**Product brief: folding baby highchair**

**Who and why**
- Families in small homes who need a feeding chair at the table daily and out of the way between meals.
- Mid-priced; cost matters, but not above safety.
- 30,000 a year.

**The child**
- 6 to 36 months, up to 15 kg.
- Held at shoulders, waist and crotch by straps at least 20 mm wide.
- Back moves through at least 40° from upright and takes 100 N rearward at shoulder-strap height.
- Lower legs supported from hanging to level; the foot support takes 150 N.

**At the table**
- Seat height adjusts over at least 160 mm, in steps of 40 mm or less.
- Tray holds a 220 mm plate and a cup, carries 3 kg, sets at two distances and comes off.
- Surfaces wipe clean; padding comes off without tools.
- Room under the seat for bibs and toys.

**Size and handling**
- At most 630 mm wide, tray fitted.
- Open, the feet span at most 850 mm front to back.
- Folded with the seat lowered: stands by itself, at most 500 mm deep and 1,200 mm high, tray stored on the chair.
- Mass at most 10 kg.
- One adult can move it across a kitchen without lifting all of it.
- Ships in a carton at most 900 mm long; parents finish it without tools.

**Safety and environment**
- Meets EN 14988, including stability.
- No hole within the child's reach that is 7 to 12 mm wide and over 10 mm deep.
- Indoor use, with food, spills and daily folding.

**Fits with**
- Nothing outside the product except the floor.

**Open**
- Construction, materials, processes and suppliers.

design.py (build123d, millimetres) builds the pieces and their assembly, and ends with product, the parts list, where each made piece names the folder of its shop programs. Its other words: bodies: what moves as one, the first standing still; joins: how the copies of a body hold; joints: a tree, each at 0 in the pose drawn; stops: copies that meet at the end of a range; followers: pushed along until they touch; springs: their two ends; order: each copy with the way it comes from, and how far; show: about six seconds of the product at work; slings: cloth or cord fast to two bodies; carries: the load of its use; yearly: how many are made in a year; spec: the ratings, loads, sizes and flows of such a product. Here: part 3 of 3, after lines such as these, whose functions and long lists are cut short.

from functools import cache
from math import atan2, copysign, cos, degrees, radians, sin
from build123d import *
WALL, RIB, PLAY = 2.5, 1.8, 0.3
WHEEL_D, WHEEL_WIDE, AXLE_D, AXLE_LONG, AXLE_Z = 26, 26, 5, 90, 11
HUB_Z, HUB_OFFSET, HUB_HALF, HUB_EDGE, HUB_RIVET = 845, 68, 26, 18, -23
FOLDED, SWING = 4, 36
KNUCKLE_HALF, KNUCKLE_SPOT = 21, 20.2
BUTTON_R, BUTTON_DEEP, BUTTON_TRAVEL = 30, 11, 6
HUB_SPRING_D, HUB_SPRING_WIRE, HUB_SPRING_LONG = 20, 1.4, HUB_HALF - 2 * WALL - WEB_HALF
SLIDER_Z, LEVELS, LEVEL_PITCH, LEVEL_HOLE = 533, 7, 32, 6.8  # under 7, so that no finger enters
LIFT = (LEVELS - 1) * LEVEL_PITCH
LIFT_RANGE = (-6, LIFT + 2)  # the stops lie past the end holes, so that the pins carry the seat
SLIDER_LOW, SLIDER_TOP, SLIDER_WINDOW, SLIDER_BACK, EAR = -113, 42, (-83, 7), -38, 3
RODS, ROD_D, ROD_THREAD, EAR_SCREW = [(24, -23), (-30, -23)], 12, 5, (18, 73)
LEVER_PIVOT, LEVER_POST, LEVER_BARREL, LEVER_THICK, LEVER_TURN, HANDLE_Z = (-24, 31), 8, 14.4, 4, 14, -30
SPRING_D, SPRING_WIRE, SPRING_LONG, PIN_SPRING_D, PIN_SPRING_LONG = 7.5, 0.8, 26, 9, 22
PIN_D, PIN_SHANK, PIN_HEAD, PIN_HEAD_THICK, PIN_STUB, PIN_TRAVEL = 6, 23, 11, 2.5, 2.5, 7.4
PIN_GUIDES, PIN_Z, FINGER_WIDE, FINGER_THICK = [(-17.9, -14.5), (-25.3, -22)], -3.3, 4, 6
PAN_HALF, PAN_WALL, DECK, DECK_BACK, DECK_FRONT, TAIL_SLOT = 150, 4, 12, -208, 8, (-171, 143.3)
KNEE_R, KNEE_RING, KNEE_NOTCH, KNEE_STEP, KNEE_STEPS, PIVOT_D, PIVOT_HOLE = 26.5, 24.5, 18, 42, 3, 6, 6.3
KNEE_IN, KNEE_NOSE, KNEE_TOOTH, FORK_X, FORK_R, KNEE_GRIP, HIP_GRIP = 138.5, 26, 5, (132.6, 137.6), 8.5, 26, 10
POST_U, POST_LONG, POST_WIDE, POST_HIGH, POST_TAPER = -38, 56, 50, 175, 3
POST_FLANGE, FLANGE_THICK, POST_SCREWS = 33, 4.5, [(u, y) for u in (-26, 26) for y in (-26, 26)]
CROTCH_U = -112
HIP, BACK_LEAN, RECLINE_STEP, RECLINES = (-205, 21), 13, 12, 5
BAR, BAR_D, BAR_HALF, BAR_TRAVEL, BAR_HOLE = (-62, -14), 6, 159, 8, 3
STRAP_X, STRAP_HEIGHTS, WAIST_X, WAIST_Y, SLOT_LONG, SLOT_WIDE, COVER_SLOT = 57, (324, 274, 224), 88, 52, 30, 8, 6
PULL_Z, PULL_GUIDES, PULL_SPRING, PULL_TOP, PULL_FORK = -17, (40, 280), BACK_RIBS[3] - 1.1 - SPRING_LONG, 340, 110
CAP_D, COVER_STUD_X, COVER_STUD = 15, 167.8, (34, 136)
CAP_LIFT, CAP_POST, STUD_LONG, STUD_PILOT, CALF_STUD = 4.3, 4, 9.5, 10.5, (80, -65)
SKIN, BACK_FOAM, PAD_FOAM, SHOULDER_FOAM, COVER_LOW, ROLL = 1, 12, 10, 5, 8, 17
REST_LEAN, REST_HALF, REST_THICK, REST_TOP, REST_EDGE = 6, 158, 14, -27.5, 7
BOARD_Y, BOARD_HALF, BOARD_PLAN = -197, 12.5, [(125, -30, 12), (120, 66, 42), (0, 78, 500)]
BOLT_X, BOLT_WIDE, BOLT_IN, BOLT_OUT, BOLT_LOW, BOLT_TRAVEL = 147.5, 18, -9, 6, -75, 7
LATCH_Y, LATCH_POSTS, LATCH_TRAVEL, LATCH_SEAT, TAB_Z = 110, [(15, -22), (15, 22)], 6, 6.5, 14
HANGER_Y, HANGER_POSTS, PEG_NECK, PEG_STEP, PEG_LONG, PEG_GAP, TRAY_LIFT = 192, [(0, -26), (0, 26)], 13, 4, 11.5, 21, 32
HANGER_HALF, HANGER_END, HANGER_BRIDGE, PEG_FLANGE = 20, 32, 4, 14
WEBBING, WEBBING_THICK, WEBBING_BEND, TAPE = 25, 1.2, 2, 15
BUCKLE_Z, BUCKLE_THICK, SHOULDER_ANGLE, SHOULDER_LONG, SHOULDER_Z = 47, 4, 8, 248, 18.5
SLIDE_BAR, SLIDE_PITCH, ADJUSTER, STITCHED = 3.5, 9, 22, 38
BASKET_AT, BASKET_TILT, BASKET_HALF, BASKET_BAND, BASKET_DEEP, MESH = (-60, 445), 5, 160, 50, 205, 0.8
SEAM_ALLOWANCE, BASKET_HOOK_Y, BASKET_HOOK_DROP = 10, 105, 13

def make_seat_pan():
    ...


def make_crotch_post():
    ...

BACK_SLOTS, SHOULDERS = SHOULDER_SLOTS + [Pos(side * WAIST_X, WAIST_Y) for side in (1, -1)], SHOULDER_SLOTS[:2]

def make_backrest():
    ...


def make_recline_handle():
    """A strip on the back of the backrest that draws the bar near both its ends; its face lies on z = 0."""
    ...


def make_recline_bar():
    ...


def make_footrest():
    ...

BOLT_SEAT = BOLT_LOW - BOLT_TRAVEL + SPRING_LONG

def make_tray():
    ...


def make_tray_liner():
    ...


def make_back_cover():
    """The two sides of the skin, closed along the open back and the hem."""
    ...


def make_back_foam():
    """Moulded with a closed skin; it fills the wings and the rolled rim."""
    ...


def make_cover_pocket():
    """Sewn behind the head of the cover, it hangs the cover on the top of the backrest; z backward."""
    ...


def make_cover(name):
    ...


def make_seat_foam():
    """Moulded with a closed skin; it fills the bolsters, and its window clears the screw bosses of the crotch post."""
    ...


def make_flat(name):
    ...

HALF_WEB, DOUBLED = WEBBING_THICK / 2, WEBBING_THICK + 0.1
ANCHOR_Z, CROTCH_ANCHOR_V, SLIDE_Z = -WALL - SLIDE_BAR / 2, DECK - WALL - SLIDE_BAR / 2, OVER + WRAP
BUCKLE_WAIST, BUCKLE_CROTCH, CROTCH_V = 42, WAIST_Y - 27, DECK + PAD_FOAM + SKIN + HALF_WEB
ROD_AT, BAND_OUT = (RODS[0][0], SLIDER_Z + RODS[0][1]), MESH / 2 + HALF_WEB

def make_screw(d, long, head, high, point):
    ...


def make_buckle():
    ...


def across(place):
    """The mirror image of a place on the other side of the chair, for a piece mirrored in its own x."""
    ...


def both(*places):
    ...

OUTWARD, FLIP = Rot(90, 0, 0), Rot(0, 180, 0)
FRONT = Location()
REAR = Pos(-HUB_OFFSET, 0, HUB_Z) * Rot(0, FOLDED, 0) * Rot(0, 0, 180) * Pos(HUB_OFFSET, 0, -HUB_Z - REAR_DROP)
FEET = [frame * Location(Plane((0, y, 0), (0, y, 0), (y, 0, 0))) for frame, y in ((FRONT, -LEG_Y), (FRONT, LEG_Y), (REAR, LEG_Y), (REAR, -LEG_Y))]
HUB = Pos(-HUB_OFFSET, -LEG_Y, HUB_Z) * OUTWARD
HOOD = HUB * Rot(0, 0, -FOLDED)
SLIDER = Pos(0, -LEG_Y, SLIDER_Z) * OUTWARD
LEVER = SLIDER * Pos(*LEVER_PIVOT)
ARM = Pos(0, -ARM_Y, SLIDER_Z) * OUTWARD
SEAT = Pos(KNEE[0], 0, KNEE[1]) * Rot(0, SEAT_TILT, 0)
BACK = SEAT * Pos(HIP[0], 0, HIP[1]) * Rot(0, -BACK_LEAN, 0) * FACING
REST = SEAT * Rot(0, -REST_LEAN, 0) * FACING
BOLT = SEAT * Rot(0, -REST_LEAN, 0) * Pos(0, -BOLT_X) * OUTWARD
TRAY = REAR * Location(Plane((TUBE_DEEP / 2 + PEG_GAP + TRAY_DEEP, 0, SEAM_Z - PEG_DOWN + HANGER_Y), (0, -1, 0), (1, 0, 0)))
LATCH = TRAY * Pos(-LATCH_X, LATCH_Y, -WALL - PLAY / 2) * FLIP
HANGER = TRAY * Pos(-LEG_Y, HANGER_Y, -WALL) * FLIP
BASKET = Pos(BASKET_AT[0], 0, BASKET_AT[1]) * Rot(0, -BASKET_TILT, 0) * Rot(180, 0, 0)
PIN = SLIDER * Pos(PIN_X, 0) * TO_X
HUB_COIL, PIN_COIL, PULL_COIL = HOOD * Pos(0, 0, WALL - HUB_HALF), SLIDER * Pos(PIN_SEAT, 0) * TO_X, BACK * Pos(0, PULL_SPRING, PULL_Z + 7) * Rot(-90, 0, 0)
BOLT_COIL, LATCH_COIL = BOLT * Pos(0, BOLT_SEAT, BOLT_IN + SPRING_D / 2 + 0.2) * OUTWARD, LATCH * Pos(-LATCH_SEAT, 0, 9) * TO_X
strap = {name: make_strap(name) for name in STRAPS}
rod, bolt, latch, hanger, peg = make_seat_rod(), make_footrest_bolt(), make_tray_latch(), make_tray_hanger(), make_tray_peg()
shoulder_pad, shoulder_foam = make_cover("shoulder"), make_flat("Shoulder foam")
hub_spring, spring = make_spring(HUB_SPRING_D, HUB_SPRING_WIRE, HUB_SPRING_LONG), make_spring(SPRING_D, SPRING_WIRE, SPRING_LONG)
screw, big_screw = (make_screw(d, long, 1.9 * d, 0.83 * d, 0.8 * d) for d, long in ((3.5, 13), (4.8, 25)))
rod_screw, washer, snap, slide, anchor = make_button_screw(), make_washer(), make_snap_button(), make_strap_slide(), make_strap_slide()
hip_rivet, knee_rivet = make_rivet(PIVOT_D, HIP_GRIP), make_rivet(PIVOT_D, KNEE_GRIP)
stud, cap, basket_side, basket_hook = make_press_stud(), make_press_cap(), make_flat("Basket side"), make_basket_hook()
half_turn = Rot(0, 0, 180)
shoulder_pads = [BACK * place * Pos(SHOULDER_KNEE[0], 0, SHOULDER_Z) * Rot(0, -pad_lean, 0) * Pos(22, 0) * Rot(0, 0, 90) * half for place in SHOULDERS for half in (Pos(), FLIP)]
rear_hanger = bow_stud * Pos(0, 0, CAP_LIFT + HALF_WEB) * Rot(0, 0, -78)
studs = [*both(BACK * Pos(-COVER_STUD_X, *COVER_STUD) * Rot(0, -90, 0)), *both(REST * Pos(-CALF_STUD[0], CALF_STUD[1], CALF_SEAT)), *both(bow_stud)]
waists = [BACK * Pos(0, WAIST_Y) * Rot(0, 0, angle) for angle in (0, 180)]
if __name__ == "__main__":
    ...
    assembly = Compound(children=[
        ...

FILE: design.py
        *[place * screw for place in both(SLIDER * Pos(*EAR_SCREW, SLIDER_BACK + EAR))],  # Ear screw
        *[Pos(x, 0, SLIDER_Z + z) * OUTWARD * rod for x, z in RODS],  # Seat rod
        *[place * rod_screw for place in both(*[SLIDER * Pos(*p, SLIDER_BACK + EAR) for p in RODS])],  # Rod screw, thread lock
        SEAT * make_seat_pan(),  # Seat pan-1
        SEAT * Pos(POST_U, 0, DECK - WALL) * make_crotch_post(),  # Crotch post-1
        *[SEAT * Pos(POST_U + u, y, DECK - WALL - FLANGE_THICK) * FLIP * screw for u, y in POST_SCREWS],  # Post screw
        BACK * make_backrest(),  # Backrest-1
        *[place * hip_rivet for place in both(SEAT * Pos(HIP[0], -PAN_HALF - PAN_WALL, HIP[1]) * OUTWARD)],  # Hip rivet
        *[place * knee_rivet for place in both(SEAT * Pos(0, -REST_HALF - PLAY) * OUTWARD)],  # Knee rivet
        BACK * Pos(0, 0, PULL_Z) * make_recline_handle(),  # Recline handle-1
        BACK * Pos(0, *BAR) * make_recline_bar(),  # Recline bar-1
        BACK * Pos(0, BAR[0], PULL_Z - WALL) * FLIP * make_screw(3, 8, 5.6, 2.4, 0.3),  # Bar screw-1
        PULL_COIL * spring,  # Catch spring
        *[BACK * Pos(0, y, PULL_Z - WALL - PLAY) * FLIP * washer for y in PULL_GUIDES],  # Washer
        *[BACK * Pos(0, y, PULL_Z - WALL - PLAY - 0.8) * FLIP * screw for y in PULL_GUIDES],  # Guide screw
        REST * make_footrest(),  # Footrest-1
        *[place * bolt for place in both(BOLT)],  # Footrest bolt
        *[place * spring for place in both(BOLT_COIL)],  # Catch spring
        TRAY * make_tray(),  # Tray-1
        TRAY * make_tray_liner(),  # Tray liner-1
        LATCH * latch,  # Tray latch-1
        across(LATCH) * half_turn * latch,  # Tray latch-2
        *[place * spring for place in both(LATCH_COIL)],  # Catch spring
        *[place * washer for place in both(*[LATCH * Pos(*p, TAB_Z + PLAY / 2) for p in LATCH_POSTS])],  # Washer
        *[place * screw for place in both(*[LATCH * Pos(*p, TAB_Z + PLAY / 2 + 0.8) for p in LATCH_POSTS])],  # Latch screw
        *[place * hanger for place in both(HANGER)],  # Tray hanger
        *[place * screw for place in both(*[HANGER * Pos(*p, TAB_Z + PLAY + HANGER_BRIDGE) for p in HANGER_POSTS])],  # Hanger screw
        BACK * make_back_cover(),  # Back cover-1
        BACK * make_back_foam(),  # Back foam-1
        BACK * FLIP * make_cover_pocket(),  # Cover pocket-1
        SEAT * Pos(0, 0, DECK) * make_cover("seat"),  # Seat cover-1
        SEAT * Pos(0, 0, DECK) * make_seat_foam(),  # Seat foam-1

        REST * Pos(0, 0, REST_THICK + SKIN) * make_cover("calf"),  # Calf cover-1
        REST * Pos(0, 0, REST_THICK + SKIN) * make_flat("Calf foam"),  # Calf foam-1
        REST * Pos(0, 0, REST_THICK) * make_flat("Calf lining"),  # Calf lining-1
        *[place * stud for place in studs],  # Press stud

        *[place * cap for place in studs],  # Press cap
        *[BACK * place * strap["Shoulder strap"] for place in SHOULDERS],  # Shoulder strap
        *[place * shoulder_pad for place in shoulder_pads],  # Shoulder pad
        *[place * Pos(0, 0, HALF_WEB) * shoulder_foam for place in shoulder_pads],  # Shoulder foam
        *[place * strap["Waist strap"] for place in waists],  # Waist strap
        SEAT * strap["Crotch strap"],  # Crotch strap-1
        BACK * Pos(0, 0, BUCKLE_Z) * make_buckle(),  # Buckle-1
        *[BACK * place * Pos(SHOULDER_LONG - ADJUSTER, 0, SLIDE_Z) * slide for place in SHOULDERS],  # Strap slide
        *[place * Pos(BUCKLE_WAIST + ADJUSTER, 0, SLIDE_Z) * slide for place in waists],  # Strap slide
        *[BACK * place * Pos(0, 0, ANCHOR_Z) * anchor for place in SHOULDERS + BACK_SLOTS[-2:]],  # Strap anchor
        SEAT * Pos(CROTCH_U, 0, CROTCH_ANCHOR_V) * anchor,  # Strap anchor
        BASKET * strap["Basket mesh"],  # Basket mesh-1
        *[BASKET * Pos(0, y) * OUTWARD * basket_side for y in (BASKET_HALF, MESH - BASKET_HALF)],  # Basket side
        BASKET * Pos(0, 0, BASKET_BAND / 2) * OUTWARD * strap["Basket band"],  # Basket band-1
        rear_hanger * strap["Rear hanger"],  # Rear hanger-1
        across(rear_hanger) * half_turn * strap["Rear hanger"],  # Rear hanger-2
        *[Pos(0, side * BASKET_HOOK_Y) * strap["Front hanger"] for side in (-1, 1)],  # Front hanger
        *[Pos(ROD_AT[0], side * BASKET_HOOK_Y, ROD_AT[1]) * basket_hook for side in (-1, 1)],  # Basket hook
    ])

WHITE, TEAL, GREY = "#e2e2e0 plastic", "#00889e", "#8d9094"
MADE = {
    ("mild steel S235", "#c4c4c4 paint"): ["Front leg", "Rear leg", "Lower leg"],
    ("aluminium 6060", "#c4c4c4 paint"): ["Cross tube"],
    ("aluminium 6082", "#c4c4c4 paint"): ["Seat rod"],
    ("mild steel S235", "zinc steel"): ["Leg spigot"],
    ("steel C45", "zinc steel"): ["Recline bar"],
    ("spring steel", "zinc steel"): ["Hub spring", "Catch spring", "Pin spring"],
    ("cold-heading steel C10C", "zinc steel"): ["Height pin"],
    ("PP", WHITE): ["Foot shell A", "Foot shell B", "Foot cover A", "Foot cover B", "Outer hood right", "Outer hood left", "Inner hood right", "Inner hood left",
                    "Rear bow", "Arm right", "Arm left", "Arm cover right", "Arm cover left", "Seat pan", "Crotch post", "Backrest", "Recline handle", "Footrest",
                    "Tray liner", "Tray hanger", "Tray peg"],
    ("PA6-GF30", WHITE): ["Knuckle", "Slider right", "Slider left", "Height stop"],
    ("PP", TEAL + " plastic"): ["Tray"],
    ("ABS", GREY + " plastic"): ["Hub button"],
    ("acetal (POM)", WHITE): ["Lock gear", "Tray latch"],
    ("zinc", "#38383a paint"): ["Footrest bolt", "Height lever right", "Height lever left"],
    ("rubber EPDM", "#444446 rubber"): ["Floor pad", "Wheel"],
    ("fabric", TEAL + " leather"): ["Back cover", "Cover pocket", "Seat cover", "Calf cover", "Calf lining", "Shoulder pad"],  # imitation leather on a knitted backing
    ("foam", "white foam"): ["Back foam", "Seat foam", "Calf foam", "Shoulder foam"],
    ("fabric", "#a9b0b8 fabric"): ["Shoulder strap", "Waist strap", "Crotch strap"],
    ("fabric", "#ececee fabric"): ["Basket mesh", "Basket side", "Basket band", "Rear hanger", "Front hanger"],
}
STEEL = {"material": "mild steel", "finish": "zinc steel"}

BOUGHT = {
    **{name + " screw": {"bought": "TAPPING 3.5x13"} for name in ("Foot", "Gear", "Arm", "Ear", "Post", "Guide", "Latch", "Hanger")},
    **{name + " screw": {"bought": "TAPPING 4.8x25"} for name in ("Hood", "Bow")},
    "Axle": {"bought": f"ISO2338 {AXLE_D}x{AXLE_LONG}"},
    "Bar screw": {"bought": "ISO7045 M3x8"},
    "Rod screw, thread lock": {"bought": "ISO7380 M5x16"},
    "Hood rivet": {"bought": f"RIVET 4x{2 * HUB_HALF}"},
    "Knuckle rivet": {"bought": f"RIVET 4x{2 * KNUCKLE_SPOT}"},
    "Hip rivet": {"bought": f"RIVET {PIVOT_D}x{HIP_GRIP}"},
    "Knee rivet": {"bought": f"RIVET {PIVOT_D}x{KNEE_GRIP}"},
    "Stop rivet": {"bought": "steel blind rivet 4.8 x 10, dome, zinc steel, grip 4 to 6", "grams": 2, "set": True, **STEEL},
    "Spigot rivet": {"bought": "steel blind rivet 4.8 x 8, dome, zinc steel, grip 2 to 4", "grams": 2, "set": True, **STEEL},
    "Peg rivet": {"bought": "steel blind rivet 4.8 x 20, dome, zinc steel, grip 12 to 15", "grams": 3, "set": True, **STEEL},
    "Washer": {"bought": "large or penny washer ISO7093 M3.5, 11 x 0.8, zinc steel", "grams": 0.5, **STEEL},
    "Snap button": {"bought": "tube snap button 6 mm, single, for 22 mm tube", "material": "spring steel", "finish": "zinc steel", "grams": 4, "flexible": True},
    "Press stud": {"bought": f"screw stud for {CAP_D} mm press fasteners, with a 3.5 x {STUD_LONG} tapping screw", "material": "stainless steel 304", "finish": "stainless steel", "grams": 2,
                   "threads": [{"male": True, "d": 3.5, "pitch": -1.3, "from": [0, 0, 0], "to": [0, 0, -STUD_LONG]}]},
    "Press cap": {"bought": f"press fastener {CAP_D} mm, white cap and ring socket", "material": "brass", "finish": "white paint", "grams": 2, "set": True},
    "Basket hook": {"bought": f"clip-on hook for {ROD_D} mm rod and {TAPE} mm webbing", "material": "pom", "finish": "white plastic", "grams": 3},
    "Strap anchor": {"bought": "steel three-bar slide for 25 mm webbing", "grams": 7, **STEEL},
    "Buckle": {"bought": "five-point harness buckle for 25 mm webbing", "material": "pom", "finish": GREY + " plastic", "grams": 35},
    "Strap slide": {"bought": "three-bar slide for 25 mm webbing", "material": "pom", "finish": GREY + " plastic", "grams": 2},
}


def copies(name, *numbers):
    return [f"{name}-{n}" for n in numbers or (1,)]


def spot(place, *point):
    return [round(v, 3) for v in (place * Pos(*point)).position]


def way(place, *direction):
    return [round(v, 5) for v in Vector(spot(place, *[1000 * v for v in direction])).sub(place.position).normalized()]


def along(direction, travel):
    return [travel * v for v in direction]


def put(names, direction=None, travel=40, **more):
    return {"put": [names] if isinstance(names, str) else names, **({"from": direction, "travel": travel} if direction else {}), **more}


def group(name, *steps):
    return {"group": name, "steps": list(steps)}


UP, DOWN, AHEAD, BACKWARD, ACROSS = [0, 0, 1], [0, 0, -1], [1, 0, 0], [-1, 0, 0], [0, 1, 0]
SIDES = [(1, "right", lambda place: place), (2, "left", across)]
bodies = {
    "front legs": copies("Front leg", 1, 2),
    "rear legs": [*[f"{name}-{n}" for n in (1, 2) for name in ("Rear leg", "Tray peg", "Peg rivet", "Hood rivet", "Hub spring")], *copies("Hood screw", 1, 2, 3, 4),
                  *[f"{name}-{n}" for n in (3, 4) for name in ("Lower leg", "Leg spigot", "Snap button")], "Cross tube-2", *copies("Foot screw", *range(9, 17)),
                  *[f"Foot {half} {hand}-2" for half in ("shell", "cover") for hand in "AB"], *[f"{half} hood {side}-1" for half in ("Outer", "Inner") for _, side, _ in SIDES]],
    "seat": [*[f"{name} {side}-1" for name in ("Slider", "Arm", "Arm cover") for _, side, _ in SIDES], *copies("Arm screw", *range(1, 9)),
             *[f"{name}-1" for name in ("Rear bow", "Seat pan", "Crotch post", "Seat cover", "Seat foam", "Crotch strap", "Basket mesh", "Basket band")], "Strap anchor-5",
             *[f"{name}-{n}" for n in (1, 2) for name in ("Seat rod", "Ear screw", "Hip rivet", "Knee rivet", "Basket side", "Rear hanger", "Front hanger", "Basket hook")],
             *copies("Press stud", 5, 6), *copies("Press cap", 5, 6),
             *[f"{name}-{n}" for n in (1, 2, 3, 4) for name in ("Bow screw", "Rod screw, thread lock", "Post screw")]],
    "backrest": ["Backrest-1", "Back cover-1", "Back foam-1", "Cover pocket-1", "Buckle-1", "Catch spring-1",
                 *[f"{name}-{n}" for n in (1, 2) for name in ("Washer", "Guide screw", "Press stud", "Press cap", "Shoulder strap", "Waist strap")],
                 *[f"{name}-{n}" for n in (1, 2, 3, 4) for name in ("Shoulder pad", "Shoulder foam", "Strap slide", "Strap anchor")]],
    "recline bar": ["Recline handle-1", "Recline bar-1", "Bar screw-1"],
    "footrest": ["Footrest-1", "Calf cover-1", "Calf foam-1", "Calf lining-1", *copies("Press stud", 3, 4), *copies("Press cap", 3, 4), *copies("Catch spring", 2, 3)],
    "tray": ["Tray-1", "Tray liner-1", *copies("Tray hanger", 1, 2), *copies("Catch spring", 4, 5), *copies("Washer", 3, 4, 5, 6),
             *copies("Latch screw", 1, 2, 3, 4), *copies("Hanger screw", 1, 2, 3, 4)],
}
BUTTONS, LEVERS, PINS, BOLTS = ({f"{side} {name}": travel for _, side, _ in SIDES}
                                for name, travel in (("button", BUTTON_TRAVEL), ("lever", LEVER_TURN), ("pin", PIN_TRAVEL), ("bolt", BOLT_TRAVEL)))
RECLINE, KNEE_SWING = (RECLINES - 1) * RECLINE_STEP, (KNEE_STEPS - 1) * KNEE_STEP
joints, stops, springs, joins, followers = [], [], [], [], []


def joint(name, kind, on, moves, at, axis, end=None, ends=(), start=0, **more):
    joints.append({"name": name, "type": kind, "on": on, "moves": moves, "at": at, "axis": axis, **({"range": [start, end]} if end else {}), **more})
    stops.extend({"joint": name, "at": value, "between": pair} for value, pair in zip((start, end), ends))


def coil(copy, place, long, first, second):
    springs.append({"copy": copy, "from": [first, spot(place, 0, 0, 0)], "to": [second, spot(place, 0, 0, long)]})


joint("fold", "hinge", "front legs", "rear legs", spot(HUB, 0, 0, 0), ACROSS, SWING, 2 * [["Outer hood right-1", "Knuckle-1"]],
      after=BUTTONS, holds_by=["Lock gear-1", "Knuckle-1"], lifted=True)
joint("height", "slide", "front legs", "seat", spot(SLIDER, 0, 0, 0), UP, LIFT_RANGE[1], [["Slider right-1", f"Height stop-{n}"] for n in (1, 2)], LIFT_RANGE[0],
      after=LEVERS | PINS, holds_by=["Height pin-1", "Front leg-1"])
joint("recline", "hinge", "seat", "backrest", spot(BACK, 0, 0, 0), [0, -1, 0], RECLINE, 2 * [["Recline bar-1", "Seat pan-1"]],
      after={"recline handle": BAR_TRAVEL}, holds_by=["Recline bar-1", "Seat pan-1"])
joint("recline handle", "slide", "backrest", "recline bar", spot(BACK, 0, *BAR), way(BACK, 0, 1, 0), BAR_TRAVEL, 2 * [["Recline bar-1", "Backrest-1"]])
joint("footrest", "hinge", "seat", "footrest", spot(REST, 0, 0, 0), [0, -1, 0], KNEE_SWING, 2 * [["Footrest bolt-1", "Seat pan-1"]],
      after=BOLTS, holds_by=["Footrest bolt-1", "Seat pan-1"])
joint("tray", "slide", "rear legs", "tray", spot(HANGER, 0, 0, 0), way(TRAY, 0, -1, 0), TRAY_LIFT / 2, [["Tray hanger-1", "Tray peg-1"]], lifts_off=True)
coil("Catch spring-1", PULL_COIL, SPRING_LONG, "recline bar", "backrest")
for n, side, hand in SIDES:
    gear, button, lever, catch, tooth = f"Lock gear-{n}", f"Hub button-{n}", f"Height lever {side}-1", f"Footrest bolt-{n}", f"Tray latch-{n}"
    wheels = copies("Wheel", 2 * n - 1, 2 * n)
    bodies |= {f"{side} button": [button, gear, *copies("Gear screw", 2 * n - 1, 2 * n)], f"{side} wheels": [f"Axle-{n}", *wheels],
               f"{side} lever": [lever], f"{side} pin": [f"Height pin-{n}", f"Pin spring-{n}"], f"{side} bolt": [catch], f"{side} latch": [tooth]}
    joint(f"{side} button", "slide", "rear legs", f"{side} button", spot(hand(HOOD), 0, 0, 0), way(hand(HOOD), 0, 0, -1), BUTTON_TRAVEL,
          [[gear, f"Knuckle-{n}"], [button, f"Outer hood {side}-1"]])
    joint(f"{side} wheels", "hinge", "rear legs", f"{side} wheels", spot(FEET[n + 1], 0, AXLE_Z, 0), ACROSS)
    joint(f"{side} lever", "hinge", "seat", f"{side} lever", spot(hand(LEVER), 0, 0, 0), ACROSS, LEVER_TURN, 2 * [[lever, f"Slider {side}-1"]])
    joint(f"{side} pin", "slide", "seat", f"{side} pin", spot(hand(PIN), 0, 0, 0), BACKWARD, PIN_TRAVEL)
    followers.append({"joint": f"{side} pin", "between": [f"Height pin-{n}", lever], "toward": -1})
    joint(f"{side} bolt", "slide", "footrest", f"{side} bolt", spot(hand(BOLT), 0, BOLT_SEAT, 0), way(BOLT, 0, -1, 0), BOLT_TRAVEL, [[catch, "Seat pan-1"], [catch, "Footrest-1"]])
    joint(f"{side} latch", "slide", "tray", f"{side} latch", spot(hand(LATCH), 0, 0, 0), way(hand(HOOD), 0, 0, 1), LATCH_TRAVEL, 2 * [[tooth, "Tray-1"]])
    coil(f"Hub spring-{n}", hand(HUB_COIL), HUB_SPRING_LONG, "rear legs", f"{side} button")
    coil(f"Pin spring-{n}", hand(PIN_COIL), PIN_SPRING_LONG, "seat", f"{side} pin")
    coil(f"Catch spring-{n + 1}", hand(BOLT_COIL), SPRING_LONG, f"{side} bolt", "footrest")
    coil(f"Catch spring-{n + 3}", hand(LATCH_COIL), SPRING_LONG, f"{side} latch", "tray")
    joins += [[wheel, f"Axle-{n}", "press"] for wheel in wheels]
    joins += [[f"Snap button-{k}", f"{leg} leg-{n}", "snap"] for k, leg in ((n, "Front"), (n + 2, "Rear"))]
    joins += [[f"Shoulder foam-{k}", f"Shoulder pad-{k}", "glue"] for k in (2 * n - 1, 2 * n)]
    joins += [[f"Shoulder pad-{2 * n - 1}", other, "sew"] for other in (f"Shoulder pad-{2 * n}", f"Shoulder strap-{n}")]
    joins += [[f"{name}-{n}", "Basket band-1", "sew"] for name in ("Rear hanger", "Front hanger", "Basket side")]
    joins += [[f"Basket side-{n}", "Basket mesh-1", "sew"], [f"Front hanger-{n}", f"Basket hook-{n}", "sew"], [f"Basket hook-{n}", "Seat rod-1", "snap"]]
joins += [[f"{name} foam-1", f"{name} cover-1", "glue"] for name in ("Back", "Seat", "Calf")] + [[f"Press cap-{n}", f"Press stud-{n}", "snap"] for n in range(1, 7)]
joins += [[f"{a}-1", f"{b}-1", "sew"] for a, b in (("Cover pocket", "Back cover"), ("Calf cover", "Seat cover"), ("Calf lining", "Calf cover"), ("Basket band", "Basket mesh"), ("Crotch strap", "Buckle"))]
joins += [["Tray liner-1", "Tray-1", "snap"]]


def side_steps(n, side, hand):
    """One A-frame: front leg, slider, hub and rear leg."""
    out, inward = way(hand(HUB), 0, 0, 1), way(hand(HUB), 0, 0, -1)
    return group(f"{side} side", put(f"Front leg-{n}"), put(f"Slider {side}-1", UP, 460), *[put(copies(name, 2 * n - 1, 2 * n), BACKWARD) for name in ("Height stop", "Stop rivet")],
                 put(f"Height pin-{n}", path=[along(BACKWARD, PIN_SHANK - FINGER_WIDE + PLAY), along(inward, 60)]), put(f"Height lever {side}-1", inward, 60),
                 put(f"Pin spring-{n}", inward, 60), put(f"Knuckle-{n}", UP, 70), put(f"Knuckle rivet-{n}", out, 60), put(f"Outer hood {side}-1", out, 50),
                 put(f"Hub button-{n}", out), put(f"Lock gear-{n}", inward), put(copies("Gear screw", 2 * n - 1, 2 * n), inward), put(f"Hub spring-{n}", inward),
                 put(f"Rear leg-{n}", inward), put(f"Inner hood {side}-1", inward, 50), put(copies("Hood screw", 2 * n - 1, 2 * n), inward, 50), put(f"Hood rivet-{n}", out, 70))


def base_steps(k, name, frame):
    """Two lower legs, their feet and the cross tube."""
    face, up, legs, pair = way(frame, -1, 0, 0), way(frame, 0, 0, 1), (2 * k - 1, 2 * k), []
    for n in legs:
        rivet = [put(f"Spigot rivet-{n}", face)] if k == 1 else [put(f"Tray peg-{n - 2}", way(frame, 1, 0, 0)), put(f"Peg rivet-{n - 2}", way(frame, 1, 0, 0))]
        pair += [group(f"lower leg {n}", put(f"Lower leg-{n}"), put(f"Leg spigot-{n}", up, 70), *rivet, put(f"Snap button-{n}", up, 80))]
    soles = [put(copies("Floor pad", 1, 2, 3, 4), face)] if k == 1 else [step for n, side, _ in SIDES for step in (
        group(f"{side} wheels", put(f"Axle-{n}"), *[put(f"Wheel-{w}", way(FEET[n + 1], x, 0, 0), 50) for w, x in ((2 * n - 1, -1), (2 * n, 1))]), put(f"@{side} wheels", face))]
    return group(name, put(f"Cross tube-{k}"), put([f"Foot shell {hand}-{k}" for hand in "AB"], way(frame, 1, 0, 0)), *pair, *[put(f"@lower leg {n}", face) for n in legs],
                 *soles, put([f"Foot cover {hand}-{k}" for hand in "AB"], face), put(copies("Foot screw", *range(8 * k - 7, 8 * k + 1)), face))


RIGHT, LEFT, SEAT_UP, BACK_FRONT, BACK_REAR, UNDER_TRAY = [0, -1, 0], ACROSS, way(SEAT, 0, 0, 1), way(BACK, 0, 0, 1), way(BACK, 0, 0, -1), way(TRAY, 0, 0, -1)
OUT, REST_FRONT, REST_REAR = {"right": RIGHT, "left": LEFT}, way(REST, 0, 0, 1), way(REST, 0, 0, -1)
backrest_steps = group("backrest", put("Backrest-1"), put("Catch spring-1", BACK_REAR), put("Recline handle-1", BACK_REAR),
                       put(copies("Washer", 1, 2), BACK_REAR), put(copies("Guide screw", 1, 2), BACK_REAR), put("Press stud-1", RIGHT), put("Press stud-2", LEFT))
footrest_steps = group("footrest", put("Footrest-1"), *[step for n, side, _ in SIDES for step in (
    group(f"{side} bolt", put(f"Footrest bolt-{n}"), put(f"Catch spring-{n + 1}", way(REST, 0, -1, 0))), put(f"@{side} bolt", way(REST, 0, 1, 0), 110))], put(copies("Press stud", 3, 4), REST_FRONT))
# Covers, harness and basket are sewn on the bench, and come off again without tools
seat_pad_steps = group("seat pad", put("Calf lining-1"), put(copies("Press cap", 3, 4), REST_FRONT), put("Calf foam-1", REST_FRONT), put("Calf cover-1", REST_FRONT),
                       put("Seat cover-1", REST_REAR), put("Seat foam-1", way(SEAT, 0, 0, -1)))
back_pad_steps = group("back pad", put("Back cover-1"), put("Back foam-1", BACK_REAR, 220), put("Cover pocket-1", BACK_REAR))
harness_steps = group("harness", put("Buckle-1"), put([*copies("Strap slide", 1, 2, 3, 4), *copies("Strap anchor", 1, 2, 3, 4, 5)], BACK_FRONT, 70),
                      *[put(f"{name}-{n}", in_place="threaded") for name in ("Shoulder strap", "Waist strap") for n in (1, 2)], put("Crotch strap-1", in_place="threaded"),
                      *[put(copies(name, n, n + 2), side, 30) for n, side in ((1, BACK_FRONT), (2, BACK_REAR)) for name in ("Shoulder foam", "Shoulder pad")])
basket_steps = group("basket", put("Basket mesh-1"), *[put(f"Basket side-{n}", OUT[side]) for n, side, _ in SIDES], put("Basket band-1", way(BASKET, 0, 0, -1), 60),
                     put(copies("Basket hook", 1, 2), UP), put(copies("Front hanger", 1, 2), in_place="threaded"), *[put(f"Rear hanger-{n}", OUT[side]) for n, side, _ in SIDES])
seat_steps = group(
    "seat", put("Seat pan-1"), footrest_steps, put("@footrest", way(REST, 0, -1, 0), 60), put("Knee rivet-1", RIGHT), put("Knee rivet-2", LEFT),
    seat_pad_steps, put("@seat pad", path=[along(REST_FRONT, CAP_LIFT), along(SEAT_UP, 160)]),
    put("Crotch post-1", way(SEAT, 0, 0, -1), 220), put(copies("Post screw", 1, 2, 3, 4), way(SEAT, 0, 0, -1)),
    backrest_steps, put("@backrest", way(BACK, 0, 1, 0), 130), put("Hip rivet-1", RIGHT), put("Hip rivet-2", LEFT), put("Recline bar-1", RIGHT, 340), put("Bar screw-1", BACK_REAR),
    back_pad_steps, put("@back pad", way(BACK, 0, 1, 0), 460), put("Press cap-1", RIGHT), put("Press cap-2", LEFT),  # the caps are already in the cloth, and are pressed home
    put(copies("Seat rod", 1, 2), RIGHT, 380),
    *[step for n, side, hand in SIDES for step in (
        group(f"{side} arm", put(f"Arm {side}-1"), put(f"Arm cover {side}-1", way(hand(ARM), 0, 0, -1)), put(copies("Arm screw", *range(4 * n - 3, 4 * n + 1)), way(hand(ARM), 0, 0, -1))),
        put(f"@{side} arm", OUT[side], 70))])
tray_steps = group("tray", put("Tray-1"), *[step for n, side, _ in SIDES for step in (
    put(f"Catch spring-{n + 3}", UNDER_TRAY, 60), put(f"Tray latch-{n}", UNDER_TRAY, 60))], put(copies("Washer", 3, 4, 5, 6), UNDER_TRAY, 60),
    put(copies("Latch screw", 1, 2, 3, 4), UNDER_TRAY, 60), put(copies("Tray hanger", 1, 2), UNDER_TRAY, 60), put(copies("Hanger screw", 1, 2, 3, 4), UNDER_TRAY, 60),
    put("Tray liner-1", way(TRAY, 0, 0, 1)))
bow_steps = group("bow", put("Rear bow-1"), put("Press stud-5", RIGHT), put("Press stud-6", LEFT))

order = [
    side_steps(*SIDES[0]), put("@right side"), bow_steps, put("@bow", LEFT), put(copies("Bow screw", 1, 2), LEFT),
    side_steps(*SIDES[1]), put("@left side", LEFT, 60), put(copies("Bow screw", 3, 4), RIGHT),
    seat_steps, put("@seat", AHEAD, 300), *[put([*copies("Rod screw, thread lock", 2 * n - 1, 2 * n), f"Ear screw-{n}"], OUT[side]) for n, side, _ in SIDES],
    base_steps(1, "front base", FRONT), put("@front base", DOWN, 70), base_steps(2, "rear base", REAR), put("@rear base", way(REAR, 0, 0, -1), 70),
    harness_steps, put("@harness", in_place="threaded"),  # each anchor passes its slot on end, and is turned flat behind it
    basket_steps, put("@basket", path=[along(BACKWARD, ROD_D - 0.5), along(DOWN, 45), along(BACKWARD, 300)]), put("Press cap-5", RIGHT), put("Press cap-6", LEFT),
    tray_steps, put("@tray", path=[along(way(TRAY, 0, -1, 0), TRAY_LIFT), along(way(TRAY, 0, 0, 1), 100)]),
]

product = {
    "name": "Folding baby highchair",
    "yearly": 30000,
    "pieces": {**{name: {"folder": name.lower().replace(" ", "_"), "material": material, "finish": finish} for (material, finish), names in MADE.items() for name in names}, **BOUGHT},
    "bodies": bodies, "joins": joins, "joints": joints, "stops": stops, "followers": followers, "springs": springs, "order": order,
    "slings": [["Calf cover-1", "footrest", "seat"], ["Crotch strap-1", "seat", "backrest"]],
    "show": [{"move": BUTTONS, "seconds": 0.3}, {"move": {"fold": SWING}, "seconds": 1.5}, {"move": {**dict.fromkeys(BUTTONS, 0), **LEVERS}, "seconds": 0.3},
             {"move": {"height": LIFT}, "seconds": 1.5}, {"move": {**dict.fromkeys(LEVERS, 0), **BOLTS, "recline handle": BAR_TRAVEL}, "seconds": 0.3},
             {"move": {"recline": 2 * RECLINE_STEP, "footrest": KNEE_STEP}, "seconds": 1.5}, {"move": {**dict.fromkeys(BOLTS, 0), "recline handle": 0}, "seconds": 0.3}],
    "carries": [{"on": ["Seat pan-1"], "newtons": 150}],
    "spec": {"size": [None, 565, None], "grams": 9800,
             "loads": [{"on": "Footrest-1", "newtons": 150, "way": way(REST, 0, -1, 0), "at": spot(REST, 0, BOARD_Y + BOARD_HALF, 45)},
                       {"on": "Footrest-1", "newtons": 150, "way": REST_REAR, "at": spot(REST, 0, BOARD_Y, 45)},  # as when the rest is level
                       {"on": "Backrest-1", "newtons": 100, "way": BACK_REAR, "at": spot(BACK, 0, STRAP_HEIGHTS[1], 0)}]},
}
